**Hand-over note: pneumatic rotary swivel unit**

The customer sells handling modules from a catalogue to small assembly shops and college labs. They need a compact unit that swings a gripper between two end positions. They expect to take 1,500 a year.

**Motion**
- 180° swing, each end adjustable by ±3° and returning within 0.1°.
- 3.4 N m at 6 bar. Supply is 4 to 8 bar, filtered, from their own valve.
- A light tool turns in 0.3 s (600°/s mean). An inertia of 0.04 kg m² turns in 0.7 s at 6 bar without slamming, for 1,800 out-and-back cycles an hour.

**Load on the output**
- Gripper and work of 2 kg.
- 800 N along the axis, either way, at rest.
- 10.4 N m of tilt, for example 208 N acting 50 mm above the output face.

**Fit**
- At most 180 x 85 x 52 mm and 1.5 kg.
- Grippers bolt to four M4 threads on a 19 mm circle, with four 6 mm locating holes midway between them. Hoses and wires pass through the axis, so at least 8 mm must be clear.
- The base takes two M6 bolts 57 mm apart, with 10 mm centring sleeves.
- Air connections are M5.
- Users fit their own 4 mm round magnetic switches along one long side.

**Surroundings**
- IP67, 5 to 60 °C.
- Machines are often built in tight, so every setting must be reachable from one end or from above, with hand tools.

**Our side**
We are a machining shop for pneumatic modules. Tooling is limited to simple dies and small single-cavity moulds. One fitter builds and tests each unit at a bench with hand tools and a small press.

**Design reasoning**

**What the swing asks for**

The heavy case is 0.04 kg m² through half a turn in 0.7 s. If the load speeds up for half the swing, it peaks at 2π/0.7 = 9.0 rad/s. That needs 0.04 × 9.0/0.35 = 1.0 N m and leaves ½ × 0.04 × 9.0² = 1.6 J to absorb. The 3.4 N m rating therefore sizes the drive, and the stopping sizes the rest.

A single vane would be compact: 30 mm outside radius, 10 mm inside and 17 mm wide gives 4.1 N m at 6 bar. But it needs seals round square corners, and its stops and dampers need an arm outside the chamber. Round pistons with a rack and pinion seal better and can carry their own damping.

One piston would need a 28 mm bore for the same torque. It would also leave the gear backlash free at each end. I allow 0.10 mm in a mesh, which is 0.5° at 11 mm radius, five times the permitted scatter. With two opposed pistons, one stands on its stop while the other presses the teeth together. I take two.

**Pinion radius and bore**

Module 1 with 22 teeth gives an 11 mm pitch radius and a stroke of π × 11 = 34.6 mm. At 8 mm radius the tooth roots would leave 1.75 mm of wall round a 10 mm centre hole. At 14 mm the pinion would be 30 mm across its tips and could not pass the upper bearing. At 11 mm the tips measure 24 mm and slide through a 25 mm bearing bore.

A 20 mm bore gives 0.6 × 314 = 188 N per piston at 6 bar, so 2 × 188 × 0.011 = 4.15 N m. With 18% friction, 3.4 N m remains. At 8 bar each piston pushes 251 N. The racks are cut into round pistons, so their tips are only 8.0 mm wide. The teeth work hardest while a load is braked over 7.2 mm: one mesh then carries 251 N from the other piston and 1.6 J/7.2 mm = 222 N from the load. A tooth sees about 473/(8 × 1 × 0.33) = 179 MPa. The pistons are 42CrMo4 with induction-hardened racks, the pinion case-hardened 16MnCr5.

**Stopping without more length**

At 8 bar the air adds 2 × 251 N × 7.2 mm = 3.6 J while the damper works, so a stop takes 5.2 J. I buy a hydraulic absorber, 10 mm across and 62 mm long, rated 10 J a stroke, 16 kJ an hour and 550 N of driving force. The duty is 1,800 × 5.2 J = 9.4 kJ an hour, and the pistons drive it with 503 N.

In front of the cylinders, that absorber would make the unit at least 118 + 7 + 62 = 187 mm long. The pistons are 87 mm long anyway, so each absorber lies inside its piston. The price is a 1.65 mm wall under the rack gaps, and 1.2 mm between the last gap and the wider room behind the absorber. Behind the absorber sits a polyurethane ring that gives 0.5 mm before a steel stem takes over.

The hard stop is a sleeve on an M28 x 1 thread, hardened where the piston lands. One turn moves the end by 5.2°, and 3° is 0.58 mm. The screw that the absorber strikes is carried in the cover bolted to that sleeve, so changing the angle leaves the damping stroke alone. Backing this screw out shortens the stroke from 7.2 to 4.7 mm for light tools. Both sleeves are at one end. A slit steel plate clamps them, with one screw per sleeve, reached from above.

**Getting air past the moving seals**

The housing is extruded in 6063-T6, then machined and hard anodised. The die gives the four switch grooves, rough bores and two 3.2 mm air passages. Milled from solid, those passages would be holes 18 diameters deep from each end. A casting would need cores and would risk pores at 8 bar.

The air fittings are at the rear, so each port feeds one diagonal pair of chambers through cross drillings 31 and 38 mm from the middle. The piston seals sweep across both places, and a hole there would cut them. Each piston head therefore runs in a liner, four in all, with air passing outside its narrowed neck and in at its end. The liners are 6061-T6, honed, hard anodised and polished, which is simpler than finishing a deep bore in the housing.

The given bolt spacing puts the M6 counterbores beside these air spaces. The wall there is only 1.3 mm, so it needs watching when machined.

The unit has no cables of its own. The piston on the grooved side carries two pairs of magnets, one aimed at the upper grooves and one at the lower.

**Holding the flange**

The upper bearing is a 6805 and the lower a 6903, with centres 28.1 mm apart. With 208 N acting 50 mm above the flange, the upper one sees 208 × 88.7/28.1 = 657 N. At an end position both racks also push the pinion the same way, with 503 N at 8 bar, and 503 × 13.7/28.1 = 245 N of that reaches the upper bearing. Adding 800 N of push, its static equivalent is 0.6 × 902 + 0.5 × 800 = 941 N, against about 2.6 kN. Push goes through the flange's shoulder into the upper bearing. Pull goes through a circlip and a selected shim into the lower one. Tilt and racks put up to 449 + 258 = 707 N across that one, so its equivalent is 0.6 × 707 + 0.5 × 800 = 824 N, against about 2.3 kN.

Flange and pinion are separate pieces. The flange can then be stainless, and the hob can run out past the teeth, which it could not do against a 25 mm hub 2 mm away. They are bonded and locked by two 3 mm pins. In pull the pins alone would see 400/7.07 = 57 MPa.

A lip seal under the flange, an O-ring at the shaft's lower end and O-rings at every cover keep water out. They are nitrile, which suits the temperature range.

**Building it in one order**

1. Plug the cross drillings. Press in the upper bearing, the shaft seal and the lower bearing, each bearing by its outer ring.
2. Slide in the built-up pistons. Add the liners, rear cover and stop sleeves.
3. Push the near piston against the rear cover and the far one against its sleeve, backed out 1.2 turns. Slide the bonded shaft in by hand. One tooth out shows as 16° at the flange.
4. Pick the shim, then fit the circlip and bottom cover.
5. Fit the clamp plate after the sleeves, so their O-rings never cross its slit, then the stop covers, which keep it on. Set the angles, clamp, set the damping and push on the caps.

For service the shaft comes out upward once the bottom cover, circlip and shim are off.

**Check against the request**

- Swing 180°, ±3° at each end: met. At the widest setting the piston still clears the rear cover by 0.6 mm.
- Return within 0.1°: to be tested. It allows 0.019 mm at the rack.
- 3.4 N m at 6 bar: not yet shown. The 4.15 N m leaves just 3.4 at the 18% friction I assume, which is to be tested; if it is higher, pistons and liners need a larger bore.
- 0.3 s with a light tool, and 0.7 s with 0.04 kg m²: to be tested. The heavy load needs 1.0 of the 3.4 N m, and 3.4 N m turns up to 0.024 kg m² in 0.3 s. Air flow through the fittings' 1 mm nozzles decides the first time, and a throttle in each hose sets the second.
- 1,800 cycles an hour: within the absorber's heat rating, 9.4 of 16 kJ; wear of the seals and the polyurethane is to be tested.
- 2 kg tool: met, 20 N against 800 N. Held 140 mm off the axis, which makes 0.04 kg m², it tilts the flange with 2.8 N m.
- 800 N and 10.4 N m: met at rest. 800 N is 0.31 of the upper bearing's static rating and about 0.35 of the lower one's, too much for continuous running.
- Size: met, 160.6 x 76 x 47 mm over the fittings, with a sleeve backed out by 3°.
- Mass 1.5 kg: met. Adding up the groups (0.93 housing and end parts, 0.13 shaft, 0.30 pistons) gives 1.36 kg, and the first unit gets weighed.
- Tool pattern, M6 base, M5 air: met. The centre hole is 10 mm.
- Switches: the grooves fit; the switching points are to be tested.
- IP67 and 5 to 60 °C: to be tested.
- Settings from one end or above, with hand tools: met for angles, damping and clamp. The hose throttles must be placed within reach too.
- Simple dies and small single-cavity moulds: the cap and the polyurethane ring suit such moulds, but the extruder has yet to confirm the housing die's 3.2 mm cores.

Some points are still open. A first stroke into an empty chamber at 8 bar with a heavy load may bring an estimated 12 to 14 J, over the absorber's 10 J, so the supply needs a soft-start valve, which the customer has yet to be asked for. At 8 bar the heavy load's effective mass is 2 × 5.2/0.099² = 1,060 kg, against the absorber's 1,000 kg, so that load should run at 6 bar, where it is about 880 kg. The clamp plate's bands are 1.5 mm thick and work at an estimated 700 MPa, so the plate is of tempered 42CrMo4, which yields at about 900 MPa. Without air, nothing holds the flange, and on a level axis a 2 kg tool can then swing down onto a hand, so safety on loss of air is missed. Before release, each hose needs a piloted non-return valve with a hand-operated vent close to the unit, tested for its hold on the tool and its cost to the 0.3 s swing. The valve's size and place have still to be worked out: on the fittings only 180 - 160.6 = 19.4 mm of length is left, and air trapped at 4 bar gives 2 × 126 × 0.011 = 2.8 N m, no more than the tool's own 2.8 N m at 140 mm. Since trapped air leaks away, the manual has the tool propped before anyone reaches under it. The model doesn't yet have these valves or their vents.

design.py (build123d, millimetres) builds the pieces and their assembly, and ends with product, the parts list, where each made piece names the folder of its shop programs. Its other words: bodies: what moves as one, the first standing still; joins: how the copies of a body hold; joints: a tree, each at 0 in the pose drawn; after: joints that move first; holds_by: the pair that keeps a setting, or hand, or load; flexible: thin and springy; stops: copies that meet at the end of a range; couples: gears, screws, belts and cables; followers: pushed along until they touch; order: each copy with the way it comes from, and how far; show: about six seconds of the product at work; stands: false if it is held, hung or bolted down; mounted: what a wall, door or bench holds; carries: the load of its use; yearly: how many are made in a year; spec: the ratings, loads, sizes and flows of such a product; drives: what moves each axis; tools: tool points with their payload. Part 1 of 2:

FILE: design.py
"""Pneumatic rotary swivel unit, size 20: half a turn, two rack pistons, absorber and elastomer damping.

X runs along the housing (caps at -X, air at +X), Z up through the flange. Round pieces are built about their own Z.
"""
import math

from build123d import *


# ---- Housing profile
LENGTH, WIDTH, HEIGHT = 118, 76, 44
END, BACK, MID = LENGTH / 2, WIDTH / 2, HEIGHT / 2
BORE_Y = 19
BACK_BEVEL = 2
END_CHAMFER, HOLE_CHAMFER, LEAD_IN = 0.4, 0.3, 0.5
SIDE, RIB, BAND = [(-28.1, 22), (-28.8, 21.7), (-31.8, 18.9)], (-35.6, 13.4), (-38, 7.6)  # the grooved side's upper half: y, and height over the middle
SENSOR_D = 4.2  # C-slot for 4 mm round magnetic switches
SENSOR_SLOTS = [(-31.8, 15.3, 45), (-34.5, 9.6, 23)]  # y, height over the middle, and the angle at which the mouth looks up
SENSOR_MOUTH, SENSOR_LIP = 3.2, 2.1  # the lips, against which a switch's screw clamps it
RAW_BORE_D, RACK_ROOM_D = 19, 20.5  # as extruded, and as drilled between the liners

# ---- Gearing
MODULE, TEETH, PRESSURE_ANGLE, BACKLASH = 1, 22, 20, 0.05  # backlash: off the pinion and off each rack
PITCH_R = MODULE * TEETH / 2
TIP_R, ROOT_R = PITCH_R + MODULE, PITCH_R - 1.25 * MODULE
PITCH = math.pi * MODULE
SWING = 180
STROKE = math.radians(SWING) * PITCH_R
TEETH_Z, TOOTH_LEAD = (16, 28), 1
RACK_GAPS = 15

# ---- Bearings, sealed: 61805 above takes the push on the flange, 61903 below the pull; 800 N at rest leaves each a static safety of 6
TOP_BEARING_D, TOP_BEARING_OD, TOP_BEARING_Z = 25, 37, 32.9
LOW_BEARING_D, LOW_BEARING_OD, LOW_BEARING_Z = 17, 30, 4.8
BEARING_W = 7
FLANGE_Z, SHOULDER_Z = TOP_BEARING_Z + BEARING_W, LOW_BEARING_Z + BEARING_W
GEAR_ROOM_D, RING_RELIEF_D, RING_RELIEF = 26, 33, 0.3
SEAT_LEAD = 0.4  # round the flange: the shaft seal's lead-in
SHIM_D, SHIM_T = 24, 0.3  # DIN 988 17 x 24, picked from 0.1 to 0.6 so that the two bearings have no end play
CLIP_T, CLIP_GROOVE_D, CLIP_GROOVE_W = 1, 16.2, 1.1  # DIN 471 17 x 1
CLIP_Z = LOW_BEARING_Z - SHIM_T - CLIP_T

# ---- Fits and O-ring glands
PLAY, COATED_PLAY, KEY_PLAY, BOND_PLAY = 0.05, 0.08, 0.04, 0.03
SEAT_PRESS, JOURNAL_PLAY = 0.02, 0.01  # N6 seats, g5 journals: an off-centre tool's load turns round the outer rings, and the shaft goes in by hand
GLAND_W = {1: 1.3, 1.5: 2}  # cord: groove width
SQUEEZED = 0.8  # gland depth over cord
LEAD_ANGLE, MILLED_LEAD = 30, 0.6  # of lead-ins for rubber and plastic; their width in the housing
TURNED_LEAD_ANGLE = 20  # of the lead-ins for O-rings in turned bores
SMALL_CHAMFER = 0.2

# ---- Flange: its Z runs up from the shoulder on the upper bearing, which sits on its hub
FLANGE_D, FLANGE_TOP, FLANGE_CHAMFER = 37, 47, 0.5
FLANGE_T = FLANGE_TOP - FLANGE_Z
CENTRE_BORE_D, FLANGE_PCD = 10, 19
TOOL_THREAD, CENTRING_D = 4, 6
TOOL_TAP, CENTRING_DEPTH = 6, 5
SHAFT_SEAL_D, SHAFT_SEAL_W = 30, 4  # shaft seal 30 x 37 x 4, on the upper bearing's outer ring
FLANGE_BOSS_D, FLANGE_RIM_Z, HUB_L, HUB_RELIEF_D = 28, SHAFT_SEAL_W + 0.2, 9.9, 24.6

# ---- Pinion: its stub is bonded into the flange's hub and cross-pinned, so the two turn without play
STUB_D, STUB_L, STUB_NECK_D = 18, 8, 17.2
STUB_Z = FLANGE_Z - HUB_L
PIN_D, PIN_L, PIN_PRESS, PIN_Z = 3, 6, 0.01, STUB_Z + STUB_L / 2  # ISO 2338, under the bearing's inner ring
PINION_FOOT_Z, PINION_FOOT_LEAD = 0.3, 0.4
PINION_NECK_D, GRIND_RELIEF_W = 19.4, 0.9  # on its way in, the neck rolls both racks square

# ---- Bottom cover
BOTTOM_Z, BOTTOM_T, BOTTOM_RIM_D, BOTTOM_BORE_D = 0.2, 2.9, 27, 17.2  # the floor stays clear of the circlip when the shaft is pushed down
BOTTOM_GROOVE_D, BOTTOM_GROOVE_W = 19.5, 1.85  # squeezes the pinion's 1.5 cord by 16%
BOTTOM_SEAT_D, BOTTOM_SEAT_DEPTH, BOTTOM_SPIGOT_D, BOTTOM_SPIGOT_TOP = 44, 2.6, 29.8, LOW_BEARING_Z - 0.1
BOTTOM_GLAND_D, BOTTOM_GLAND_DEPTH = BOTTOM_SPIGOT_D + 2 * SQUEEZED, BOTTOM_SEAT_DEPTH + GLAND_W[1]
BOTTOM_PCD, BOTTOM_SCREWS, BOTTOM_SCREW, BOTTOM_SCREW_L = 36.5, 3, 2.5, 6
BOTTOM_HEAD_D, BOTTOM_SINK_D, BOTTOM_TAP = 5.6, 5.8, 4.8  # ISO 10642 M2.5

# ---- Top face, underside and type plate
MOUNT_X, MOUNT_HOLE_D, MOUNT_CBORE_D = 28.5, 6.6, 11  # for ISO 4762 M6
MOUNT_CBORE_DEPTH = 24
MOUNT_SEAT_D, MOUNT_SEAT_DEPTH = 10, 3  # for 10 mm centring sleeves
RECESS_D, RECESS_DEPTH, RECESS_R, RECESS_BLEND = 19, 1, 29.5, 0.3
DISC_ANGLES, OPEN_RECESS_ANGLE = (147.5, 212.5), -5
DISC_D, DISC_T, NOTCH_D, NOTCH_AT = 18.8, 0.5, 5, 10
BRACKET_HOLE, BRACKET_THREAD = (29.2, -9.1), 2.5
BLANK_HOLE, BLANK_THREAD, BLANK_L = (-34, -6.3), 3, 4
TOP_TAP = 6
POCKET_L, POCKET_W, POCKET_DEPTH = 45, 12.2, 0.5
PLATE_L, PLATE_W, PLATE_T = 44.4, 11.6, 0.3

# ---- Air passages
PASSAGE_Y, PASSAGE_Z, PASSAGE_D = 32, (38, 6), 3.2  # as extruded: port A above; port B below
PORT_THREAD, PORT_TAP, PORT_DRILL, PORT_STUD_L = 5, 7, 10, 4  # M5 air ports
FAR_FEED_X, NEAR_FEED_X, CROSS_D, CROSS_OVER = 31, 38, 5, 1
CROSS_PLUG, CROSS_PLUG_L, CROSS_TAP = 6, 4, 5.5
RISER_D, RISER_PLUG, RISER_PLUG_L, RISER_TAP = 3.3, 4, 4, 6.5
FEEDS = [(-FAR_FEED_X, BORE_Y, PASSAGE_Z[0]), (NEAR_FEED_X, -BORE_Y, PASSAGE_Z[0]),
         (-NEAR_FEED_X, -BORE_Y, PASSAGE_Z[1]), (FAR_FEED_X, BORE_Y, PASSAGE_Z[1])]  # each port feeds one diagonal
PORT_PLUG_D, PORT_PLUG_H, PORT_SEAL_T, FITTING_AF, FITTING_L = 8, 2.8, 0.6, 7, 8
NOZZLE_D, NOZZLE_L = 1, 1.5  # a fixed throttle in each fitting

# ---- Cylinder bores and liners
CYLINDER_D = 20
LINER_SEAT_D, LINER_SEAT_X, LINER_ROOM_D, LINER_ROOM_X = 23.6, 14.5, 24.4, 28
LINER_SEAT_DEPTH, LINER_END_PLAY = END - LINER_SEAT_X, 0.2
LINER_L = LINER_SEAT_DEPTH - LINER_END_PLAY
SKIRT_BORE_D = 24  # in the stop sleeves and the rear cover: it carries a liner's rim
LINER_LAND, LINER_GLAND_Z, LINER_NECK_D, LINER_RIM = 12.5, 9, 22.4, 3
LINER_NOTCH_W, LINER_NOTCH_DEPTH, LINER_LEAD = 3, 1.5, 1

# ---- Rack piston
PISTON_L, PISTON_D, PISTON_NOSE_D, PISTON_NOSE_L = 87, 19.7, 18, 1.3
BAND_Z, BAND_W, BAND_ROOT_D = 2.5, 3, 18
SEAL_Z, SEAL_GROOVE_W, SEAL_W, SEAL_ROOT_D = 6.6, 2.65, 2.4, 16
RACK_Y, RACK_FLAT_L = BORE_Y - PITCH_R, 54
NOSE_BORE_D, NOSE_WALL, NOSE_SLOT_W, NOSE_SLOT_DEPTH = 7, 5.5, 3, 1
ABSORBER_ROOM_D, DAMPER_ROOM_D, DAMPER_ROOM_Z = 10.2, 13, 67
MAGNET_D, MAGNET_H, MAGNET_SEAT_D, MAGNET_FLOOR, MAGNET_FLAT = 5, 2, 5.1, 7.2, 7.6
# A pair of magnets faces each pair of grooves, one north pole out and one south: along the grooves they give one peak of 5 to 6 mT, with side lobes under 2
MAGNET_ANGLES, MAGNET_PITCH = (50, -50), 6
PLUG_THREAD, PLUG_L, PLUG_HEAD_D, PLUG_HEAD_L, PLUG_RELIEF_D = 14, 10.5, 15, 4.5, 12.7  # M14 x 1
PLUG_GLAND_Z, PLUG_TAP, PLUG_SOCKET, PLUG_SOCKET_DEPTH = 8, 12.5, 5, 4
FINE_PITCH, RELIEF_W = 1, 2
ABSORBER_D, ABSORBER_L, ABSORBER_STROKE, ROD_D, BUTTON_D, BUTTON_L = 10, 62, 8, 3, 6, 4
ABSORBER_RESERVE = 0.8  # stroke left at the hard stop
THRUST_D, THRUST_T, THRUST_STEM_D = 12.8, 2, 4
DAMPER_D, DAMPER_TOP_D, DAMPER_BORE_D, DAMPER_PRELOAD = 11.6, 11, 4.4, 0.6  # 95 Shore A
DAMPER_TRAVEL = 0.5  # then the thrust disc's stem meets the plug, with the elastomer at 14% strain
DAMPER_Z = NOSE_WALL + ABSORBER_L + THRUST_T
DAMPER_L = PISTON_L - PLUG_L - DAMPER_Z + DAMPER_PRELOAD
THRUST_L = THRUST_T + DAMPER_L - DAMPER_PRELOAD - DAMPER_TRAVEL
STOP_X = (PISTON_L + STROKE) / 2

# ---- Stop sleeve: its Z runs inward from the face under the stop cover
SLEEVE_D, SLEEVE_X = 29, 66.8
SLEEVE_COLLAR_L, SLEEVE_L, SLEEVE_GLAND_Z = 12.8, 21.3, 10.8
SLEEVE_WEB_Z, SLEEVE_WEB_D = 4.5, 8  # the web stops the stroke adjuster before the absorber can bottom
SLEEVE_THREAD, SLEEVE_RELIEF_D = 28, 26.7  # M28 x 1: one turn moves the end position 5.2 degrees
SLEEVE_STOP_Z, SLEEVE_STEP_Z, SLEEVE_POCKET_D = SLEEVE_X - STOP_X, 7.2, 20.5
END_SETTING = 3  # degrees of the flange, each way
SETTING_TURN = 360 * math.radians(END_SETTING) * PITCH_R / FINE_PITCH
COLLAR_SEAT_DEPTH, SLEEVE_TAP, SLEEVE_CORE_DEPTH = 6, 16, 18.5  # in the housing

# ---- Stop cover, stroke adjuster and cap: their Z runs outward
COVER_D, COVER_T, COVER_AF, COVER_HEX_L = 30, 5, 19, 8
COVER_LIP_D, COVER_LIP_L = 29.7, 1.2  # the lip keeps the clamp plate on while it is slack
COVER_X = SLEEVE_X + COVER_LIP_L
COVER_PCD, COVER_SCREWS, COVER_SCREW = 24, 6, 2.5
COVER_HOLE_D, COVER_CBORE_D, COVER_CBORE_DEPTH = 2.7, 4.8, 2.6
COVER_SCREW_L, COVER_TAP, COVER_DRILL = 8, 5.1, 5.8
SPIGOT_D, SPIGOT_L, SPIGOT_GLAND_Z = 15, 5.4, -3.5
CAP_SEAT_D, CAP_GAP = 17.5, 0.5
NECK_D, NECK_L, SNAP_D, SNAP_W = 16.3, 2.8, 15.5, 1.3
HEX_TOP = COVER_T + COVER_HEX_L
CAP_Z = HEX_TOP + CAP_GAP
NUT_Z = CAP_Z + NECK_L
ADJUSTER_THREAD, ADJUSTER_HEAD_D, ADJUSTER_HEAD_L, ADJUSTER_L = 8, 10, 5.5, 26.7  # M8 x 1
ADJUSTER_GLAND_Z, ADJUSTER_RELIEF_D, ADJUSTER_SOCKET, ADJUSTER_SOCKET_DEPTH = 3.5, 6.7, 4, 4
ADJUSTER_TRAVEL = 2.5  # backing out shortens the damping stroke for light loads
ADJUSTER_TURN = 360 * ADJUSTER_TRAVEL / FINE_PITCH
ADJUSTER_Z = -COVER_LIP_L - SLEEVE_WEB_Z
ADJUSTER_ROOM_Z = ADJUSTER_Z + ADJUSTER_HEAD_L + ADJUSTER_TRAVEL
ROD_IN = 14  # the absorber's rod, fully out: its length inside the body
ROD_OUT = NOSE_WALL + SLEEVE_STOP_Z - SLEEVE_WEB_Z + ABSORBER_STROKE - ABSORBER_RESERVE
CAP_D, CAP_TOP_D, CAP_SIDE_L, CAP_L, CAP_EDGE_R = 18.8, 17.2, 10, 11.5, 1.5
CAP_WALL, CAP_LUG_D, CAP_LUGS, CAP_LUG_ARC = 1, 15.7, 3, 40  # the wall bends between the lugs, and the cap pulls off with about 15 N

# ---- Clamp plate and rear cover
CLAMP_D, CLAMP_T = 32, 7
CLAMP_SLIT_W, CLAMP_CUT_W, CLAMP_CUT_H = 2, 2, 11.2
CLAMP_SCREW_Y, CLAMP_SCREW, CLAMP_CBORE_D, CLAMP_CBORE_DEPTH = 3.5, 2.5, 5.2, 2.4
CLAMP_SCREW_L, CLAMP_TAP, CLAMP_DRILL = 8, 11.3, 12
REAR_D, REAR_T, REAR_EDGE_R = 31, 6.9, 8
REAR_POCKET_D, REAR_POCKET_DEPTH = 20.5, 3
REAR_SKIRT_D, REAR_SKIRT_L = 26.6, 4.6  # the skirts seal radially, so the cover may flex under pressure
REAR_STEP_D, REAR_STEP_L = SLEEVE_D - 2 * PLAY, 1.1  # the steps push the O-rings past their lead-ins
REAR_GLAND_D, REAR_GLAND_DEPTH, REAR_PILOT_D, REAR_PILOT_DEPTH = SLEEVE_D, 3.2, REAR_SKIRT_D + 2 * PLAY, 4.9  # in the housing
REAR_SCREW, REAR_SCREW_L, REAR_SCREW_H, REAR_HOLE_D = 4, 10, 4.5, 4.5
REAR_CBORE_D, REAR_CBORE_DEPTH, REAR_TAP = 7.5, 4.2, 9

# ---- ISO metric coarse pitches
COARSE = {2.5: 0.45, 3: 0.5, 4: 0.7, 5: 0.8, 6: 1}
TAP_RUN_OUT = 2  # pitches drilled past a thread
UP = (Align.CENTER, Align.CENTER, Align.MIN)
DOWN = (Align.CENTER, Align.CENTER, Align.MAX)


def core(thread):
    """Tap drill of a coarse thread."""
    return round(thread - COARSE[thread], 2)


def gland_root(bore, cord):
    return bore - 2 * SQUEEZED * cord


def taper_length(large_d, small_d, angle):
    return (large_d - small_d) / 2 / math.tan(math.radians(angle))


def seal_lead(d, z, way):
    """The two corners of a turned bore's lead-in for an O-ring, from its mouth at z, going in that way."""
    return [(d + 2 * LEAD_IN, z), (d, z + way * taper_length(d + 2 * LEAD_IN, d, TURNED_LEAD_ANGLE))]


def polar(radius, angle):
    return radius * math.cos(math.radians(angle)), radius * math.sin(math.radians(angle))


def half_section(outline):
    """The half section of a round piece, from corners (diameter, z)."""
    with BuildSketch(Plane.XZ) as section:
        Polygon(*[(d / 2, z) for d, z in outline], align=None)
    return section.sketch


def groove(d, root_d, z, width):
    """The half section of a groove that starts at z."""
    return half_section([(root_d, z), (d, z), (d, z + width), (root_d, z + width)])


def gland(bore, cord, z):
    """The half section of an outside O-ring groove about z."""
    return groove(bore, gland_root(bore, cord), z - GLAND_W[cord] / 2, GLAND_W[cord])


def bore_tool(steps, chamfer=0.0, point=0, lead=45):
    """A stepped hole down from z = 0: steps (diameter, depth), a mouth chamfered at the angle lead, and a drill's point of that angle."""
    outline, z = [(0, 0)], 0
    for d, depth in steps:
        outline += [(d + 2 * chamfer, 0), (d, -taper_length(d + 2 * chamfer, d, lead))] if chamfer and z == 0 else [(d, -z)]
        outline.append((d, -depth))
        z = depth
    outline.append((0, -z - (steps[-1][0] / 2 / math.tan(math.radians(point / 2)) if point else 0)))
    with BuildPart() as tool:
        revolve(half_section(outline), Axis.Z)
    return tool.part


def tapped(thread, depth, drilled=None, chamfer=SMALL_CHAMFER):
    """A blind tapped hole."""
    return bore_tool([(thread, depth), (core(thread), drilled or depth + TAP_RUN_OUT * COARSE[thread])], chamfer, 140)


# ================================================================ made pieces

def sensor_mouth(y, h, angle):
    """A groove's mouth: in along the upper lip to the groove's middle, and out along the lower."""
    (out_y, out_h), (side_y, side_h) = polar(SENSOR_LIP, 180 - angle), polar(SENSOR_MOUTH / 2, 90 - angle)
    return [(y + out * out_y + way * side_y, h + out * out_h + way * side_h) for out, way in ((1, 1), (0, 1), (0, -1), (1, -1))]


def housing_section():
    """The finished profile, as (y, z), without its holes."""
    outer, inner = (sensor_mouth(*slot) for slot in SENSOR_SLOTS)
    with BuildSketch() as section:
        upper = [(BACK, MID - BACK_BEVEL), (BACK - BACK_BEVEL, MID), *SIDE, *outer, RIB, *inner, BAND]
        Polygon(*[(y, MID + h) for y, h in upper], *[(y, MID - h) for y, h in reversed(upper)], align=None)
        with Locations(*[(y, MID + way * h) for y, h, angle in SENSOR_SLOTS for way in (1, -1)]):
            Circle(SENSOR_D / 2, mode=Mode.SUBTRACT)
    return section.sketch


def recess_tool(blend=0.0):
    """A shallow recess in the top face, its floor blended into its wall."""
    plain = bore_tool([(RECESS_D, RECESS_DEPTH)], HOLE_CHAMFER)
    with BuildPart() as tool:
        add(plain)
        if blend:
            fillet(tool.edges().sort_by(Axis.Z)[0], blend)
    return tool.part


def make_housing():
    section = Plane.YZ * housing_section()
    top = Plane.XY.offset(HEIGHT)

    def under(depth):
        return Plane((0, 0, depth), x_dir=(0, 1, 0), z_dir=(0, 0, -1))

    def front(y, z):
        return Plane((-END, y, z), z_dir=(-1, 0, 0))

    def rear(y, z):
        return Plane((END, y, z), z_dir=(1, 0, 0))

    liner_seat = [(LINER_ROOM_D, END - LINER_ROOM_X), (LINER_SEAT_D, LINER_SEAT_DEPTH), (RACK_ROOM_D, END)]
    front_bore = bore_tool([(SLEEVE_D, COLLAR_SEAT_DEPTH), (SLEEVE_THREAD, SLEEVE_TAP),
                            (SLEEVE_THREAD - FINE_PITCH, SLEEVE_CORE_DEPTH), *liner_seat], MILLED_LEAD, lead=LEAD_ANGLE)
    rear_bore = bore_tool([(REAR_GLAND_D, REAR_GLAND_DEPTH), (REAR_PILOT_D, REAR_PILOT_DEPTH), *liner_seat], MILLED_LEAD, lead=LEAD_ANGLE)
    lead_d = LINER_SEAT_D + 2 * HOLE_CHAMFER
    port = bore_tool([(PORT_THREAD, PORT_TAP), (core(PORT_THREAD), PORT_DRILL), (PASSAGE_D, END)], SMALL_CHAMFER)
    top_seat = bore_tool([(TOP_BEARING_OD - SEAT_PRESS, HEIGHT - TOP_BEARING_Z), (RING_RELIEF_D, HEIGHT - TOP_BEARING_Z + RING_RELIEF),
                          (GEAR_ROOM_D, HEIGHT)], SEAT_LEAD, lead=LEAD_ANGLE)
    cover_seat = bore_tool([(BOTTOM_SEAT_D, BOTTOM_SEAT_DEPTH)], HOLE_CHAMFER)
    cover_gland, low_seat = (bore_tool([(d, depth)], HOLE_CHAMFER) for d, depth in (
        (BOTTOM_GLAND_D, GLAND_W[1]), (LOW_BEARING_OD - SEAT_PRESS, SHOULDER_Z - BOTTOM_GLAND_DEPTH)))
    recess, open_recess = recess_tool(), recess_tool(RECESS_BLEND)
    mounts = [bore_tool([(MOUNT_CBORE_D, MOUNT_CBORE_DEPTH - sunk), (MOUNT_HOLE_D, HEIGHT)], HOLE_CHAMFER) for sunk in (0, RECESS_DEPTH)]
    centring_seat = bore_tool([(MOUNT_SEAT_D, MOUNT_SEAT_DEPTH)], HOLE_CHAMFER)
    bracket_hole, blank_hole = tapped(BRACKET_THREAD, TOP_TAP - RECESS_DEPTH), tapped(BLANK_THREAD, TOP_TAP, chamfer=HOLE_CHAMFER)
    rear_hole, bottom_hole = tapped(REAR_SCREW, REAR_TAP), tapped(BOTTOM_SCREW, BOTTOM_TAP)
    crossings = [bore_tool([(CROSS_PLUG, CROSS_TAP), (CROSS_D, BACK - y + CROSS_OVER)], SMALL_CHAMFER, 140) for x, y, z in FEEDS]
    risers = [bore_tool([(RISER_PLUG, RISER_TAP), (RISER_D, max(z, MID))], SMALL_CHAMFER, 140) for x, y, z in FEEDS]

    with BuildPart() as housing:
        extrude(section, amount=END, both=True)
        ends = housing.faces().filter_by(Axis.X)
        chamfer(ends.edges(), END_CHAMFER)
        # Cylinder bores and the two lengthwise air passages
        with Locations(*[front(y, MID) for y in (BORE_Y, -BORE_Y)]):
            add(front_bore, mode=Mode.SUBTRACT)
        with Locations(*[rear(y, MID) for y in (BORE_Y, -BORE_Y)]):
            add(rear_bore, mode=Mode.SUBTRACT)
        with Locations(*[end(y, MID).offset(LINER_ROOM_X - END) for end in (front, rear) for y in (BORE_Y, -BORE_Y)]):
            Cone(LINER_SEAT_D / 2, lead_d / 2, taper_length(lead_d, LINER_SEAT_D, LEAD_ANGLE), align=DOWN, mode=Mode.SUBTRACT)
        with Locations(*[end(PASSAGE_Y, z) for end in (front, rear) for z in PASSAGE_Z]):
            add(port, mode=Mode.SUBTRACT)
        with Locations(*[rear(0, MID + way * REAR_SCREW_H) for way in (1, -1)]):
            add(rear_hole, mode=Mode.SUBTRACT)
        # Bearing seats and the room for the pinion
        with Locations(top):
            add(top_seat, mode=Mode.SUBTRACT)
        with Locations(under(BOTTOM_GLAND_DEPTH)):
            add(low_seat, mode=Mode.SUBTRACT)
        # Underside: the bottom cover's seat, gland and screws, and the centring seats
        with Locations(under(BOTTOM_SEAT_DEPTH)):
            add(cover_gland, mode=Mode.SUBTRACT)
            with PolarLocations(BOTTOM_PCD / 2, BOTTOM_SCREWS):
                add(bottom_hole, mode=Mode.SUBTRACT)
        with Locations(under(0)):
            add(cover_seat, mode=Mode.SUBTRACT)
            with PolarLocations(MOUNT_X, 2, start_angle=90):
                add(centring_seat, mode=Mode.SUBTRACT)
        # Top face
        with Locations(*[(*polar(RECESS_R, a), HEIGHT) for a in DISC_ANGLES]):
            add(recess, mode=Mode.SUBTRACT)
        with Locations((*polar(RECESS_R, OPEN_RECESS_ANGLE), HEIGHT)):
            add(open_recess, mode=Mode.SUBTRACT)
        with Locations((-MOUNT_X, 0, HEIGHT)):
            add(mounts[0], mode=Mode.SUBTRACT)
        with Locations((MOUNT_X, 0, HEIGHT - RECESS_DEPTH)):
            add(mounts[1], mode=Mode.SUBTRACT)
        with Locations((*BRACKET_HOLE, HEIGHT - RECESS_DEPTH)):
            add(bracket_hole, mode=Mode.SUBTRACT)
        with Locations((*BLANK_HOLE, HEIGHT)):
            add(blank_hole, mode=Mode.SUBTRACT)
        # Cross drillings from the back and risers from the underside
        for (x, y, z), crossing, riser in zip(FEEDS, crossings, risers):
            with Locations(Plane((x, BACK, z), z_dir=(0, 1, 0))):
                add(crossing, mode=Mode.SUBTRACT)
            with Locations(Plane((x, y, 0), z_dir=(0, 0, -1))):
                add(riser, mode=Mode.SUBTRACT)
        # Pocket for the type plate
        with BuildSketch(Plane.XZ.offset(BACK)):
            with Locations((0, MID)):
                SlotOverall(POCKET_L, POCKET_W)
        extrude(amount=-POCKET_DEPTH, mode=Mode.SUBTRACT)
    return housing.part


def pinion_section():
    """Involute teeth, the first on +X."""
    alpha = math.radians(PRESSURE_ANGLE)
    base_r = PITCH_R * math.cos(alpha)

    def half_angle(r):
        at = math.acos(min(base_r / r, 1))
        return math.degrees((PITCH / 2 - BACKLASH) / (2 * PITCH_R) + math.tan(alpha) - alpha - math.tan(at) + at)

    radii = [base_r + (TIP_R - base_r) * k / 4 for k in range(5)]
    step, foot = 360 / TEETH, half_angle(base_r) + 0.6
    with BuildSketch() as section:
        with BuildLine():
            for a in (k * step for k in range(TEETH)):
                for way in (-1, 1):
                    Line(polar(ROOT_R, a + way * foot), polar(base_r, a + way * half_angle(base_r)))
                    Spline(*[polar(r, a + way * half_angle(r)) for r in radii])
                RadiusArc(polar(TIP_R, a - half_angle(TIP_R)), polar(TIP_R, a + half_angle(TIP_R)), -TIP_R)
                RadiusArc(polar(ROOT_R, a + foot), polar(ROOT_R, a + step - foot), -ROOT_R)
        make_face()
    return section.sketch


def pinion_foot(stock=0.0):
    """From the foot up the journal to the teeth; stock is left on the journal's diameter."""
    journal, neck_z = LOW_BEARING_D - JOURNAL_PLAY + stock, SHOULDER_Z + GRIND_RELIEF_W
    end = journal - 2 * PINION_FOOT_LEAD
    return [(end, PINION_FOOT_Z), (journal, PINION_FOOT_Z + taper_length(journal, end, LEAD_ANGLE)), (journal, neck_z), (PINION_NECK_D - 2 * LEAD_IN, neck_z),
            (PINION_NECK_D, neck_z + taper_length(2 * LEAD_IN, 0, LEAD_ANGLE)), (PINION_NECK_D, TEETH_Z[0])]


def pinion_stub(stock=0.0):
    """From the teeth up to the stub's end; stock is left on its diameter."""
    stub, top = STUB_D - BOND_PLAY + stock, STUB_Z + STUB_L
    return [(stub, TEETH_Z[1]), (stub, top - LEAD_IN), (stub - 2 * LEAD_IN, top)]


def tooth_lead():
    """The chamfer with which the teeth slide into mesh."""
    return [(2 * (TIP_R - TOOTH_LEAD), TEETH_Z[0]), (2 * TIP_R, TEETH_Z[0] + TOOTH_LEAD)]


def make_pinion():
    top = STUB_Z + STUB_L
    shaft = half_section([(0, PINION_FOOT_Z), *pinion_foot(), (PINION_NECK_D, TEETH_Z[1]), *pinion_stub(), (0, top)])
    grooves = [groove(PINION_NECK_D, CLIP_GROOVE_D, CLIP_Z, CLIP_GROOVE_W), groove(PINION_NECK_D, CLIP_GROOVE_D, SHOULDER_Z, GRIND_RELIEF_W),
               groove(PINION_NECK_D, STUB_NECK_D, TEETH_Z[1], STUB_Z - TEETH_Z[1])]
    lead = half_section([tooth_lead()[0], (2 * (TIP_R + TOOTH_LEAD), TEETH_Z[0]), (2 * (TIP_R + TOOTH_LEAD), TEETH_Z[0] + 2 * TOOTH_LEAD)])
    teeth, centre = Pos(0, 0, TEETH_Z[0]) * pinion_section(), bore_tool([(CENTRE_BORE_D, top)], LEAD_IN)
    with BuildPart() as pinion:
        revolve(shaft, Axis.Z)
        extrude(teeth, amount=TEETH_Z[1] - TEETH_Z[0], dir=(0, 0, 1))
        for section in (lead, *grooves):
            revolve(section, Axis.Z, mode=Mode.SUBTRACT)
        with Locations(Plane.YX.offset(-PINION_FOOT_Z)):
            add(centre, mode=Mode.SUBTRACT)
        with BuildSketch(Plane.YZ), Locations((0, PIN_Z)):
            Circle((PIN_D - PIN_PRESS) / 2)
        extrude(amount=STUB_D, both=True, mode=Mode.SUBTRACT)
    return pinion.part


def flange_outline(stock=0.0):
    """From the hub's end over the journal, the shoulder and the seal's lead-in and track, round the rim to the top face; stock is left on the journal."""
    journal = TOP_BEARING_D - JOURNAL_PLAY + stock
    return [(journal - 2 * LEAD_IN, -HUB_L), (journal, taper_length(2 * LEAD_IN, 0, LEAD_ANGLE) - HUB_L), (journal, 0), (FLANGE_BOSS_D, 0),
            (SHAFT_SEAL_D, taper_length(SHAFT_SEAL_D, FLANGE_BOSS_D, LEAD_ANGLE)), (SHAFT_SEAL_D, FLANGE_RIM_Z), (FLANGE_D, FLANGE_RIM_Z),
            (FLANGE_D, FLANGE_T - FLANGE_CHAMFER), (FLANGE_D - 2 * FLANGE_CHAMFER, FLANGE_T)]


def flange_socket():
    """From its mouth in to the floor that the pinion's stub stands against."""
    return [(STUB_D + 2 * HOLE_CHAMFER, -HUB_L), (STUB_D, HOLE_CHAMFER - HUB_L), (STUB_D, STUB_L - HUB_L), (CENTRE_BORE_D, STUB_L - HUB_L)]


def make_flange():
    mouth = [(CENTRE_BORE_D + 2 * FLANGE_CHAMFER, FLANGE_T), (CENTRE_BORE_D, FLANGE_T - FLANGE_CHAMFER)]
    ring = half_section([*flange_outline(), *mouth, *reversed(flange_socket())])
    centring, tool_thread = bore_tool([(CENTRING_D, CENTRING_DEPTH)], HOLE_CHAMFER), tapped(TOOL_THREAD, TOOL_TAP, chamfer=HOLE_CHAMFER)
    relief = groove(FLANGE_BOSS_D, HUB_RELIEF_D, -GRIND_RELIEF_W, GRIND_RELIEF_W)
    with BuildPart() as flange:
        revolve(ring, Axis.Z)
        revolve(relief, Axis.Z, mode=Mode.SUBTRACT)
        with Locations((0, 0, FLANGE_T)):
            with PolarLocations(FLANGE_PCD / 2, 4):
                add(centring, mode=Mode.SUBTRACT)
            with PolarLocations(FLANGE_PCD / 2, 4, start_angle=45):
                add(tool_thread, mode=Mode.SUBTRACT)
        with BuildSketch(Plane.YZ), Locations((0, PIN_Z - FLANGE_Z)):
            Circle((PIN_D - PIN_PRESS) / 2)
        extrude(amount=TOP_BEARING_D, both=True, mode=Mode.SUBTRACT)
    return flange.part


def bottom_cover_outline():
    """From the outer face round the flange to the spigot's end."""
    d = BOTTOM_SEAT_D - COATED_PLAY
    return [(d - 2 * SMALL_CHAMFER, BOTTOM_Z), (d, BOTTOM_Z + SMALL_CHAMFER), (d, BOTTOM_SEAT_DEPTH - SMALL_CHAMFER), (d - 2 * SMALL_CHAMFER, BOTTOM_SEAT_DEPTH),
            (BOTTOM_SPIGOT_D, BOTTOM_SEAT_DEPTH), (BOTTOM_SPIGOT_D, BOTTOM_SPIGOT_TOP - HOLE_CHAMFER), (BOTTOM_SPIGOT_D - 2 * HOLE_CHAMFER, BOTTOM_SPIGOT_TOP)]


def make_bottom_cover():
    floor = BOTTOM_Z + BOTTOM_T
    cup = half_section([(BOTTOM_BORE_D, BOTTOM_Z), *bottom_cover_outline(), (BOTTOM_RIM_D, BOTTOM_SPIGOT_TOP), (BOTTOM_RIM_D, floor), (BOTTOM_BORE_D, floor)])
    seal_groove = groove(BOTTOM_GROOVE_D, LOW_BEARING_D, BOTTOM_Z + (BOTTOM_T - BOTTOM_GROOVE_W) / 2, BOTTOM_GROOVE_W)
    with BuildPart() as cover:
        revolve(cup, Axis.Z)
        revolve(seal_groove, Axis.Z, mode=Mode.SUBTRACT)
        with Locations(Plane.YX.offset(-BOTTOM_Z)), PolarLocations(BOTTOM_PCD / 2, BOTTOM_SCREWS):
            CounterSinkHole(COVER_HOLE_D / 2, BOTTOM_SINK_D / 2, BOTTOM_SEAT_DEPTH, 90)
    return cover.part


def piston_outline():
    half = [(PISTON_NOSE_D, 0), (PISTON_NOSE_D, PISTON_NOSE_L), (PISTON_D - 2 * HOLE_CHAMFER, PISTON_NOSE_L), (PISTON_D, PISTON_NOSE_L + HOLE_CHAMFER)]
    return half + [(d, PISTON_L - z) for d, z in reversed(half)]


def piston_grooves():
    """Root diameter, start and width of the guide bands' and the seals' grooves."""
    front = [(BAND_ROOT_D, BAND_Z, BAND_W), (SEAL_ROOT_D, SEAL_Z, SEAL_GROOVE_W)]
    return front + [(d, PISTON_L - z - w, w) for d, z, w in front]


def magnet_seats():
    """The floors of the magnets' seats in the piston, each looking outward."""
    return [Rot(0, 0, angle) * Location((0, -MAGNET_FLOOR, (PISTON_L + way * MAGNET_PITCH) / 2), (90, 0, 0)) for angle in MAGNET_ANGLES for way in (1, -1)]


def make_rack_piston():
    """The nose is at z = 0, the teeth point to +Y. Both pistons are alike; only the one on the grooved side takes magnets."""
    body = half_section([(0, 0), *piston_outline(), (0, PISTON_L)])
    grooves = [groove(CYLINDER_D, *g) for g in piston_grooves()]
    room = bore_tool([(PLUG_HEAD_D, PLUG_HEAD_L), (PLUG_THREAD, PLUG_TAP), (DAMPER_ROOM_D, PISTON_L - DAMPER_ROOM_Z),
                      (ABSORBER_ROOM_D, PISTON_L - NOSE_WALL), (NOSE_BORE_D, PISTON_L)], LEAD_IN, lead=TURNED_LEAD_ANGLE)
    slope, half_gap = math.tan(math.radians(PRESSURE_ANGLE)), (PITCH / 2 + BACKLASH) / 2
    with BuildPart() as piston:
        revolve(body, Axis.Z)
        for section in grooves:
            revolve(section, Axis.Z, mode=Mode.SUBTRACT)
        with Locations((0, 0, PISTON_L)):
            add(room, mode=Mode.SUBTRACT)
        # Rack: a flat at the tips, and the gaps
        with BuildSketch(Plane.YZ):
            with Locations((RACK_Y + MODULE, PISTON_L / 2)):
                Rectangle(CYLINDER_D, RACK_FLAT_L, align=(Align.MIN, Align.CENTER))
            with Locations((RACK_Y, PISTON_L / 2)), GridLocations(0, PITCH, 1, RACK_GAPS):
                Polygon(*[(h * MODULE, way * (half_gap + h * MODULE * slope)) for h, way in ((-1.25, -1), (1.2, -1), (1.2, 1), (-1.25, 1))], align=None)
        extrude(amount=CYLINDER_D, both=True, mode=Mode.SUBTRACT)
        # Air slot across the nose
        Box(CYLINDER_D, NOSE_SLOT_W, NOSE_SLOT_DEPTH, align=UP, mode=Mode.SUBTRACT)
        # Two flats, on which the magnets stand clear of the steel, and their seats
        with Locations(*[Rot(0, 0, angle) * Pos(0, -MAGNET_FLAT, PISTON_L / 2) for angle in MAGNET_ANGLES]):
            Box(CYLINDER_D, CYLINDER_D, RACK_FLAT_L, align=(Align.CENTER, Align.MAX, Align.CENTER), mode=Mode.SUBTRACT)
        with Locations(*magnet_seats()):
            Cylinder(MAGNET_SEAT_D / 2, CYLINDER_D, align=UP, mode=Mode.SUBTRACT)
    return piston.part


def plug_outline():
    head, neck = PLUG_HEAD_D - PLAY, PLUG_L - PLUG_HEAD_L
    return [(PLUG_THREAD - 1.4 * FINE_PITCH, 0), (PLUG_THREAD, 0.7 * FINE_PITCH), (PLUG_THREAD, neck), (head - 2 * SMALL_CHAMFER, neck),
            (head, neck + SMALL_CHAMFER), (head, PLUG_L - SMALL_CHAMFER), (head - 2 * SMALL_CHAMFER, PLUG_L)]


def make_piston_plug():
    body = half_section([(0, 0), *plug_outline(), (0, PLUG_L)])
    seal_groove = gland(PLUG_HEAD_D, 1.5, PLUG_GLAND_Z)
    relief = groove(PLUG_HEAD_D, PLUG_RELIEF_D, PLUG_L - PLUG_HEAD_L - RELIEF_W, RELIEF_W)
    pilot = bore_tool([(PLUG_SOCKET, PLUG_SOCKET_DEPTH + 1)], point=140)
    with BuildPart() as plug:
        revolve(body, Axis.Z)
        revolve(seal_groove, Axis.Z, mode=Mode.SUBTRACT)
        revolve(relief, Axis.Z, mode=Mode.SUBTRACT)
        with Locations((0, 0, PLUG_L)):
            add(pilot, mode=Mode.SUBTRACT)
        with BuildSketch(Plane.XY.offset(PLUG_L)):
            RegularPolygon((PLUG_SOCKET + KEY_PLAY) / 2, 6, major_radius=False)
        extrude(amount=-PLUG_SOCKET_DEPTH, mode=Mode.SUBTRACT)
    return plug.part


def thrust_outline():
    """From the face on the absorber to the stem's end."""
    c = HOLE_CHAMFER
    return [(THRUST_D - 2 * c, 0), (THRUST_D, c), (THRUST_D, THRUST_T - c), (THRUST_D - 2 * c, THRUST_T), (THRUST_STEM_D, THRUST_T),
            (THRUST_STEM_D, THRUST_L - SMALL_CHAMFER), (THRUST_STEM_D - 2 * SMALL_CHAMFER, THRUST_L)]


def make_thrust_disc():
    body = half_section([(0, 0), *thrust_outline(), (0, THRUST_L)])
    with BuildPart() as disc:
        revolve(body, Axis.Z)
    return disc.part


def make_elastomer_damper():
    with BuildPart() as damper:
        Cone(DAMPER_D / 2, DAMPER_TOP_D / 2, DAMPER_L, align=UP)
        fillet(damper.edges().filter_by(GeomType.CIRCLE).sort_by(Axis.Z)[-1], LEAD_IN)
        Cylinder(DAMPER_BORE_D / 2, DAMPER_L, align=UP, mode=Mode.SUBTRACT)
    return damper.part


def liner_outline():
    seat, rim = LINER_SEAT_D - COATED_PLAY, SKIRT_BORE_D - COATED_PLAY
    return [(seat - 2 * HOLE_CHAMFER, 0), (seat, HOLE_CHAMFER), (seat, LINER_LAND), (LINER_NECK_D, LINER_LAND + LINER_LEAD),
            (LINER_NECK_D, LINER_L - LINER_RIM - LINER_LEAD), (rim, LINER_L - LINER_RIM), (rim, LINER_L - HOLE_CHAMFER), (rim - 2 * HOLE_CHAMFER, LINER_L)]


def make_liner():
    """Air runs along the neck, through four flutes in the rim, and in through four notches."""
    tube = half_section([(CYLINDER_D, LINER_LEAD), (CYLINDER_D + LINER_LEAD, 0), *liner_outline(), (CYLINDER_D, LINER_L)])
    seal_groove = gland(LINER_SEAT_D, 1, LINER_GLAND_Z)
    with BuildPart() as liner:
        revolve(tube, Axis.Z)
        revolve(seal_groove, Axis.Z, mode=Mode.SUBTRACT)
        with Locations((0, 0, LINER_L)), PolarLocations((LINER_NECK_D + LINER_NOTCH_W) / 2 + PLAY, 4):
            Cylinder(LINER_NOTCH_W / 2, LINER_RIM + LINER_LEAD, align=DOWN, mode=Mode.SUBTRACT)
        with Locations((0, 0, LINER_L)), PolarLocations(0, 2, angular_range=180):
            Box(2 * SKIRT_BORE_D, LINER_NOTCH_W, LINER_NOTCH_DEPTH, align=DOWN, mode=Mode.SUBTRACT)
    return liner.part


def sleeve_outline(stock=0.0):
    """From the cover's face to the thread's end; stock is left on the collar's diameter."""
    collar = SLEEVE_D - PLAY + stock
    return [(collar - 2 * HOLE_CHAMFER, 0), (collar, HOLE_CHAMFER), (collar, SLEEVE_COLLAR_L - SMALL_CHAMFER), (collar - 2 * SMALL_CHAMFER, SLEEVE_COLLAR_L),
            (SLEEVE_THREAD, SLEEVE_COLLAR_L), (SLEEVE_THREAD, SLEEVE_L - 0.7 * FINE_PITCH), (SLEEVE_THREAD - 1.4 * FINE_PITCH, SLEEVE_L)]


def sleeve_bore(stock=0.0):
    """From the skirt's mouth in over the hard stop to the web's bore."""
    skirt = SKIRT_BORE_D - stock
    return [(SKIRT_BORE_D + 2 * HOLE_CHAMFER, SLEEVE_L), (skirt, SLEEVE_L - HOLE_CHAMFER - stock / 2), (skirt, SLEEVE_STEP_Z), (SLEEVE_POCKET_D, SLEEVE_STEP_Z),
            (SLEEVE_POCKET_D, SLEEVE_STOP_Z), (SLEEVE_WEB_D, SLEEVE_STOP_Z)]


def sleeve_socket():
    """For the stop cover's spigot: from the cover's face in to the web's bore."""
    return [*seal_lead(SPIGOT_D, 0, 1), (SPIGOT_D, SLEEVE_WEB_Z), (SLEEVE_WEB_D, SLEEVE_WEB_Z)]


def make_stop_sleeve():
    ring, seal_groove = half_section([*sleeve_outline(), *sleeve_bore(), *reversed(sleeve_socket())]), gland(SLEEVE_D, 1.5, SLEEVE_GLAND_Z)
    relief, screw_hole = groove(SLEEVE_D, SLEEVE_RELIEF_D, SLEEVE_COLLAR_L, RELIEF_W), tapped(COVER_SCREW, COVER_TAP, COVER_DRILL)
    with BuildPart() as sleeve:
        revolve(ring, Axis.Z)
        revolve(seal_groove, Axis.Z, mode=Mode.SUBTRACT)
        revolve(relief, Axis.Z, mode=Mode.SUBTRACT)
        with PolarLocations(COVER_PCD / 2, COVER_SCREWS, start_angle=30), Locations(Rot(180, 0, 0)):
            add(screw_hole, mode=Mode.SUBTRACT)
    return sleeve.part


def cover_outline():
    """The turned blank, from the spigot's end to the neck's; the hexagon is still round."""
    spigot, corners = SPIGOT_D - PLAY, math.ceil(COVER_AF / math.cos(math.radians(30)))
    return [(spigot - 2 * HOLE_CHAMFER, -SPIGOT_L), (spigot, HOLE_CHAMFER - SPIGOT_L), (spigot, -COVER_LIP_L),
            (COVER_LIP_D, -COVER_LIP_L), (COVER_LIP_D, 0), (COVER_D, (COVER_D - COVER_LIP_D) / 2),
            (COVER_D, COVER_T), (corners, COVER_T), (corners, HEX_TOP), (CAP_SEAT_D, HEX_TOP), (CAP_SEAT_D, CAP_Z), (NECK_D, CAP_Z),
            (NECK_D, NUT_Z - 2 * LEAD_IN), (NECK_D - 2 * LEAD_IN, NUT_Z)]


def make_stop_cover():
    blank = half_section([(0, -SPIGOT_L), *cover_outline(), (0, NUT_Z)])
    seal_groove, snap_groove = gland(SPIGOT_D, 1.5, SPIGOT_GLAND_Z), groove(COVER_AF, SNAP_D, CAP_Z, SNAP_W)
    room = bore_tool([(ADJUSTER_HEAD_D, SPIGOT_L + ADJUSTER_ROOM_Z), (ADJUSTER_THREAD, SPIGOT_L + NUT_Z)], LEAD_IN, lead=TURNED_LEAD_ANGLE)
    with BuildPart() as cover:
        revolve(blank, Axis.Z)
        revolve(seal_groove, Axis.Z, mode=Mode.SUBTRACT)
        revolve(snap_groove, Axis.Z, mode=Mode.SUBTRACT)
        with BuildSketch(Plane.XY.offset(COVER_T)):
            Circle(COVER_D)
            RegularPolygon(COVER_AF / 2, 6, major_radius=False, mode=Mode.SUBTRACT)
        extrude(amount=COVER_HEX_L, mode=Mode.SUBTRACT)
        chamfer(cover.edges().filter_by(GeomType.LINE).filter_by_position(Axis.Z, HEX_TOP - PLAY, HEX_TOP + PLAY), SMALL_CHAMFER)
        with Locations(Plane.YX.offset(SPIGOT_L)):
            add(room, mode=Mode.SUBTRACT)
        with Locations((0, 0, COVER_T)), PolarLocations(COVER_PCD / 2, COVER_SCREWS, start_angle=30):
            CounterBoreHole(COVER_HOLE_D / 2, COVER_CBORE_D / 2, COVER_CBORE_DEPTH, COVER_T + COVER_LIP_L)
    return cover.part


def adjuster_outline():
    head = ADJUSTER_HEAD_D - PLAY
    return [(head - 2 * HOLE_CHAMFER, 0), (head, HOLE_CHAMFER), (head, ADJUSTER_HEAD_L - HOLE_CHAMFER), (head - 2 * HOLE_CHAMFER, ADJUSTER_HEAD_L),
            (ADJUSTER_THREAD, ADJUSTER_HEAD_L), (ADJUSTER_THREAD, ADJUSTER_L - 0.7 * FINE_PITCH), (ADJUSTER_THREAD - 1.4 * FINE_PITCH, ADJUSTER_L)]


def make_stroke_adjuster():
    """Its head is larger than its thread, so that air can't blow it out."""
    body, seal_groove = half_section([(0, 0), *adjuster_outline(), (0, ADJUSTER_L)]), gland(ADJUSTER_HEAD_D, 1.5, ADJUSTER_GLAND_Z)
    relief = groove(ADJUSTER_HEAD_D, ADJUSTER_RELIEF_D, ADJUSTER_HEAD_L, RELIEF_W)
    pilot = bore_tool([(ADJUSTER_SOCKET, ADJUSTER_SOCKET_DEPTH + 1)], point=140)
    with BuildPart() as adjuster:
        revolve(body, Axis.Z)
        revolve(seal_groove, Axis.Z, mode=Mode.SUBTRACT)
        revolve(relief, Axis.Z, mode=Mode.SUBTRACT)
        with Locations((0, 0, ADJUSTER_L)):
            add(pilot, mode=Mode.SUBTRACT)
        with BuildSketch(Plane.XY.offset(ADJUSTER_L)):
            RegularPolygon((ADJUSTER_SOCKET + KEY_PLAY) / 2, 6, major_radius=False)
        extrude(amount=-ADJUSTER_SOCKET_DEPTH, mode=Mode.SUBTRACT)
    return adjuster.part


def cap_section(wall):
    """The half section of the cap's dome, that far under its skin."""
    with BuildSketch(Plane.XZ) as section:
        with BuildLine():
            shoulder, crown = (CAP_TOP_D / 2 - wall, CAP_SIDE_L - wall), (0, CAP_L - wall)
            Polyline(crown, (0, 0), (CAP_D / 2 - wall, 0), shoulder)
            TangentArc(crown, shoulder, tangent=(1, 0))
        make_face()
        fillet(section.vertices().sort_by_distance((*shoulder, 0))[0], CAP_EDGE_R - wall)
    return section.sketch


def cap_lug():
    """The half section of a lug that snaps behind the stop cover's neck: it leads in and lets go at the same slope."""
    wall_d, ramp = CAP_D - 1.5 * CAP_WALL, taper_length(NECK_D, CAP_LUG_D, LEAD_ANGLE)
    crest = SNAP_W - PLAY - ramp
    return half_section([(wall_d, 0), (NECK_D, 0), (CAP_LUG_D, ramp), (CAP_LUG_D, crest), (wall_d, crest + taper_length(wall_d, CAP_LUG_D, LEAD_ANGLE))])


def make_cap():
    skin, room, lug = cap_section(0), cap_section(CAP_WALL), cap_lug()
    with BuildPart() as cap:
        revolve(skin, Axis.Z)
        revolve(room, Axis.Z, mode=Mode.SUBTRACT)
        for k in range(CAP_LUGS):
            revolve(Rot(0, 0, 360 * k / CAP_LUGS - CAP_LUG_ARC / 2) * lug, Axis.Z, CAP_LUG_ARC)
    return cap.part

def make_clamp_plate():
    """Lies flat: X along its length, +Y to the screws. Of tempered steel, so that its thin bands outlast the clamp screws."""
    screw_hole = bore_tool([(CLAMP_CBORE_D, CLAMP_CBORE_DEPTH), (COVER_HOLE_D, CLAMP_D / 2 - CLAMP_CUT_H),
                            (CLAMP_SCREW, CLAMP_TAP), (core(CLAMP_SCREW), CLAMP_DRILL)], point=140)
    with BuildPart() as plate:
        with BuildSketch():
            SlotCenterToCenter(2 * BORE_Y, CLAMP_D)
            with Locations((BORE_Y, 0), (-BORE_Y, 0)):
                Circle(SLEEVE_D / 2, mode=Mode.SUBTRACT)
            with Locations((0, CLAMP_CUT_H)):
                Rectangle(2 * BORE_Y, CLAMP_CUT_W, mode=Mode.SUBTRACT)
                Rectangle(CLAMP_SLIT_W, CLAMP_D, align=(Align.CENTER, Align.MIN), mode=Mode.SUBTRACT)
        extrude(amount=CLAMP_T)
        with Locations(*[Plane((x, CLAMP_D / 2, CLAMP_T / 2), z_dir=(0, 1, 0)) for x in (CLAMP_SCREW_Y, -CLAMP_SCREW_Y)]):
            add(screw_hole, mode=Mode.SUBTRACT)
    return plate.part


def make_rear_cover():
    """Lies flat, its skirts downward."""
    ends = [(SKIRT_BORE_D, HOLE_CHAMFER - REAR_SKIRT_L), (SKIRT_BORE_D + 2 * HOLE_CHAMFER, -REAR_SKIRT_L),
            (REAR_SKIRT_D - 2 * HOLE_CHAMFER, -REAR_SKIRT_L), (REAR_SKIRT_D, HOLE_CHAMFER - REAR_SKIRT_L)]
    skirt = half_section([(SKIRT_BORE_D, 0), *ends, (REAR_SKIRT_D, -REAR_STEP_L), (REAR_STEP_D, -REAR_STEP_L), (REAR_STEP_D, 0)])
    with BuildPart() as cover:
        with BuildSketch(Plane.XY.offset(REAR_T)):
            SlotCenterToCenter(2 * BORE_Y, REAR_D)
        extrude(amount=-REAR_EDGE_R - REAR_T)
        fillet(cover.edges().group_by(Axis.Z)[-1], REAR_EDGE_R)
        split(bisect_by=Plane.XY)
        with Locations((BORE_Y, 0), (-BORE_Y, 0)):
            Cylinder(REAR_POCKET_D / 2, REAR_POCKET_DEPTH, align=UP, mode=Mode.SUBTRACT)
        for x in (BORE_Y, -BORE_Y):
            revolve(Pos(x, 0) * skirt, Axis((x, 0, 0), (0, 0, 1)))
        with Locations(*[(0, way * REAR_SCREW_H, REAR_T) for way in (1, -1)]):
            CounterBoreHole(REAR_HOLE_D / 2, REAR_CBORE_D / 2, REAR_CBORE_DEPTH, REAR_T)
    return cover.part


def make_cover_disc():
    with BuildPart() as disc:
        with BuildSketch():
            Circle(DISC_D / 2)
            with Locations((0, -NOTCH_AT)):
                Circle(NOTCH_D / 2, mode=Mode.SUBTRACT)
        extrude(amount=DISC_T)
    return disc.part


def make_type_plate():
    with BuildPart() as plate:
        with BuildSketch():
            SlotOverall(PLATE_L, PLATE_W)
        extrude(amount=PLATE_T)
    return plate.part


# ================================================================ bought pieces

def socket(af, z):
    with BuildSketch(Plane.XY.offset(z)) as section:
        RegularPolygon(af / 2, 6, major_radius=False)
    return section.sketch


def shank(d, length):
    return [(0, -length), (0.77 * d, -length), (d, 0.12 * d - length)]


def make_cap_screw(d, length):
    """ISO 4762."""
    head, af = {2.5: (4.5, 2), 4: (7, 3)}[d]
    body, key = half_section([*shank(d, length), (d, 0), (head, 0), (head, 0.9 * d), (0.9 * head, d), (0, d)]), socket(af, d)
    with BuildPart() as screw:
        revolve(body, Axis.Z)
        extrude(key, amount=-0.55 * d, mode=Mode.SUBTRACT)
    return screw.part


def make_clamp_screw():
    """ISO 14579 M2.5, with a hexalobular socket T8."""
    body = half_section([*shank(CLAMP_SCREW, CLAMP_SCREW_L), (CLAMP_SCREW, 0), (4.5, 0), (4.5, 2.3), (4.1, 2.5), (0, 2.5)])
    with BuildPart() as screw:
        revolve(body, Axis.Z)
        with BuildSketch(Plane.XY.offset(2.5)):
            Circle(1.2)
            with PolarLocations(1.35, 6):
                Circle(0.48, mode=Mode.SUBTRACT)
        extrude(amount=-1, mode=Mode.SUBTRACT)
    return screw.part


def make_cross_pin():
    """ISO 2338."""
    with BuildPart() as pin:
        Cylinder(PIN_D / 2, PIN_L, align=UP)
        chamfer(pin.edges().filter_by(GeomType.CIRCLE), HOLE_CHAMFER)
    return pin.part


def make_bottom_screw():
    """ISO 10642 M2.5."""
    head_h = taper_length(BOTTOM_HEAD_D, BOTTOM_SCREW, 45)
    body, key = half_section([*shank(BOTTOM_SCREW, BOTTOM_SCREW_L), (BOTTOM_SCREW, -head_h), (BOTTOM_HEAD_D, 0), (0, 0)]), socket(1.5, 0)
    with BuildPart() as screw:
        revolve(body, Axis.Z)
        extrude(key, amount=-1, mode=Mode.SUBTRACT)
    return screw.part


def make_set_screw(d, length):
    """ISO 4026."""
    body, key = half_section([*shank(d, length), (d, 0), (0, 0)]), socket(d / 2, 0)
    with BuildPart() as screw:
        revolve(body, Axis.Z)
        extrude(key, amount=-0.39 * length, mode=Mode.SUBTRACT)
    return screw.part


def make_lock_nut():
    """ISO 4035 M8 x 1."""
    blank, flats = half_section([(8, 0), (13, 0), (15, 0.8), (15, 3.2), (13, 4), (8, 4)]), socket(13, 0)
    with BuildPart() as nut:
        revolve(blank, Axis.Z)
        extrude(flats, amount=4, mode=Mode.INTERSECT)
    return nut.part


def make_o_ring(bore, cord):
    with BuildPart() as ring:
        Torus((bore + cord) / 2, cord / 2)
    return ring.part


def make_inner_ring(bore, land):
    c = HOLE_CHAMFER
    section = half_section([(bore, c), (bore + 2 * c, 0), (land, 0), (land, BEARING_W), (bore + 2 * c, BEARING_W), (bore, BEARING_W - c)])
    with BuildPart() as ring:
        revolve(section, Axis.Z)
    return ring.part


def make_outer_ring(land, outside):
    """With its balls and its two sunken seals."""
    c, lip, rim = HOLE_CHAMFER, land + 0.2, outside - 3.4
    half = [(lip, c), (rim, c), (rim, 0), (outside - 2 * c, 0), (outside, c)]
    section = half_section(half + [(d, BEARING_W - z) for d, z in reversed(half)])
    with BuildPart() as ring:
        revolve(section, Axis.Z)
    return ring.part


def make_circlip():
    """DIN 471 17 x 1."""
    with BuildPart() as clip:
        with BuildSketch():
            with Locations((-0.4, 0)):
                Circle(10)
            with Locations((10, 2.2), (10, -2.2)):
                Circle(1.7)
                Circle(0.85, mode=Mode.SUBTRACT)
            Circle(CLIP_GROOVE_D / 2, mode=Mode.SUBTRACT)
            Rectangle(13, 1.4, align=(Align.MIN, Align.CENTER), mode=Mode.SUBTRACT)
        extrude(amount=CLIP_T)
    return clip.part


def make_shim():
    """DIN 988."""
    with BuildPart() as shim:
        with BuildSketch():
            Circle(SHIM_D / 2)
            Circle((LOW_BEARING_D + PLAY) / 2, mode=Mode.SUBTRACT)
        extrude(amount=SHIM_T)
    return shim.part


def make_shaft_seal():
    """Its lip looks up, against the water; drawn as it is when free."""
    a, b, w = SHAFT_SEAL_D, TOP_BEARING_OD, SHAFT_SEAL_W
    section = half_section([(a + 1.4, 0), (b - 0.6, 0), (b + 0.2, 0.6), (b + 0.2, w), (b - 2, w), (b - 2, 1.3), (a + 2.6, 1.3), (a + 0.6, w - 0.4), (a - 0.7, w - 0.9)])
    with BuildPart() as seal:
        revolve(section, Axis.Z)
    return seal.part


def make_piston_seal():
    """A U-cup, its lips at z = 0, drawn as wide as it is when free."""
    a, b = SEAL_ROOT_D, CYLINDER_D
    section = half_section([(a - 0.5, 0.3), (a + 0.9, 0), (a + 1.7, 1.1), (b - 1.7, 1.1), (b - 0.9, 0), (b + 0.5, 0.3), (b - 0.2, SEAL_W), (a, SEAL_W)])
    with BuildPart() as seal:
        revolve(section, Axis.Z)
    return seal.part


def make_guide_band():
    with BuildPart() as band:
        with BuildSketch():
            Circle((CYLINDER_D - COATED_PLAY) / 2)
            Circle(BAND_ROOT_D / 2, mode=Mode.SUBTRACT)
            Rectangle(CYLINDER_D, 1, align=(Align.MIN, Align.CENTER), mode=Mode.SUBTRACT)
        extrude(amount=BAND_W - 0.1)
    return band.part


def make_magnet():
    with BuildPart() as magnet:
        Cylinder(MAGNET_D / 2, MAGNET_H, align=UP)
        chamfer(magnet.edges().filter_by(GeomType.CIRCLE), 0.15)
    return magnet.part


def make_absorber_body():
    bottom = ROD_IN + ABSORBER_STROKE
    section = half_section([(ROD_D + PLAY, 0), (ABSORBER_D - 0.6, 0), (ABSORBER_D, 0.3), (ABSORBER_D, ABSORBER_L - 0.3), (ABSORBER_D - 0.6, ABSORBER_L),
                            (0, ABSORBER_L), (0, bottom), (ROD_D + PLAY, bottom)])
    with BuildPart() as body:
        revolve(section, Axis.Z)
    return body.part


def make_absorber_rod():
    """Fully out, with z = 0 at the body's face."""
    section = half_section([(0, -ROD_OUT), (BUTTON_D - 1, -ROD_OUT), (BUTTON_D, 0.5 - ROD_OUT), (BUTTON_D, BUTTON_L - ROD_OUT),
                            (ROD_D, BUTTON_L - ROD_OUT), (ROD_D, ROD_IN), (0, ROD_IN)])
    with BuildPart() as rod:
        revolve(section, Axis.Z)
    return rod.part
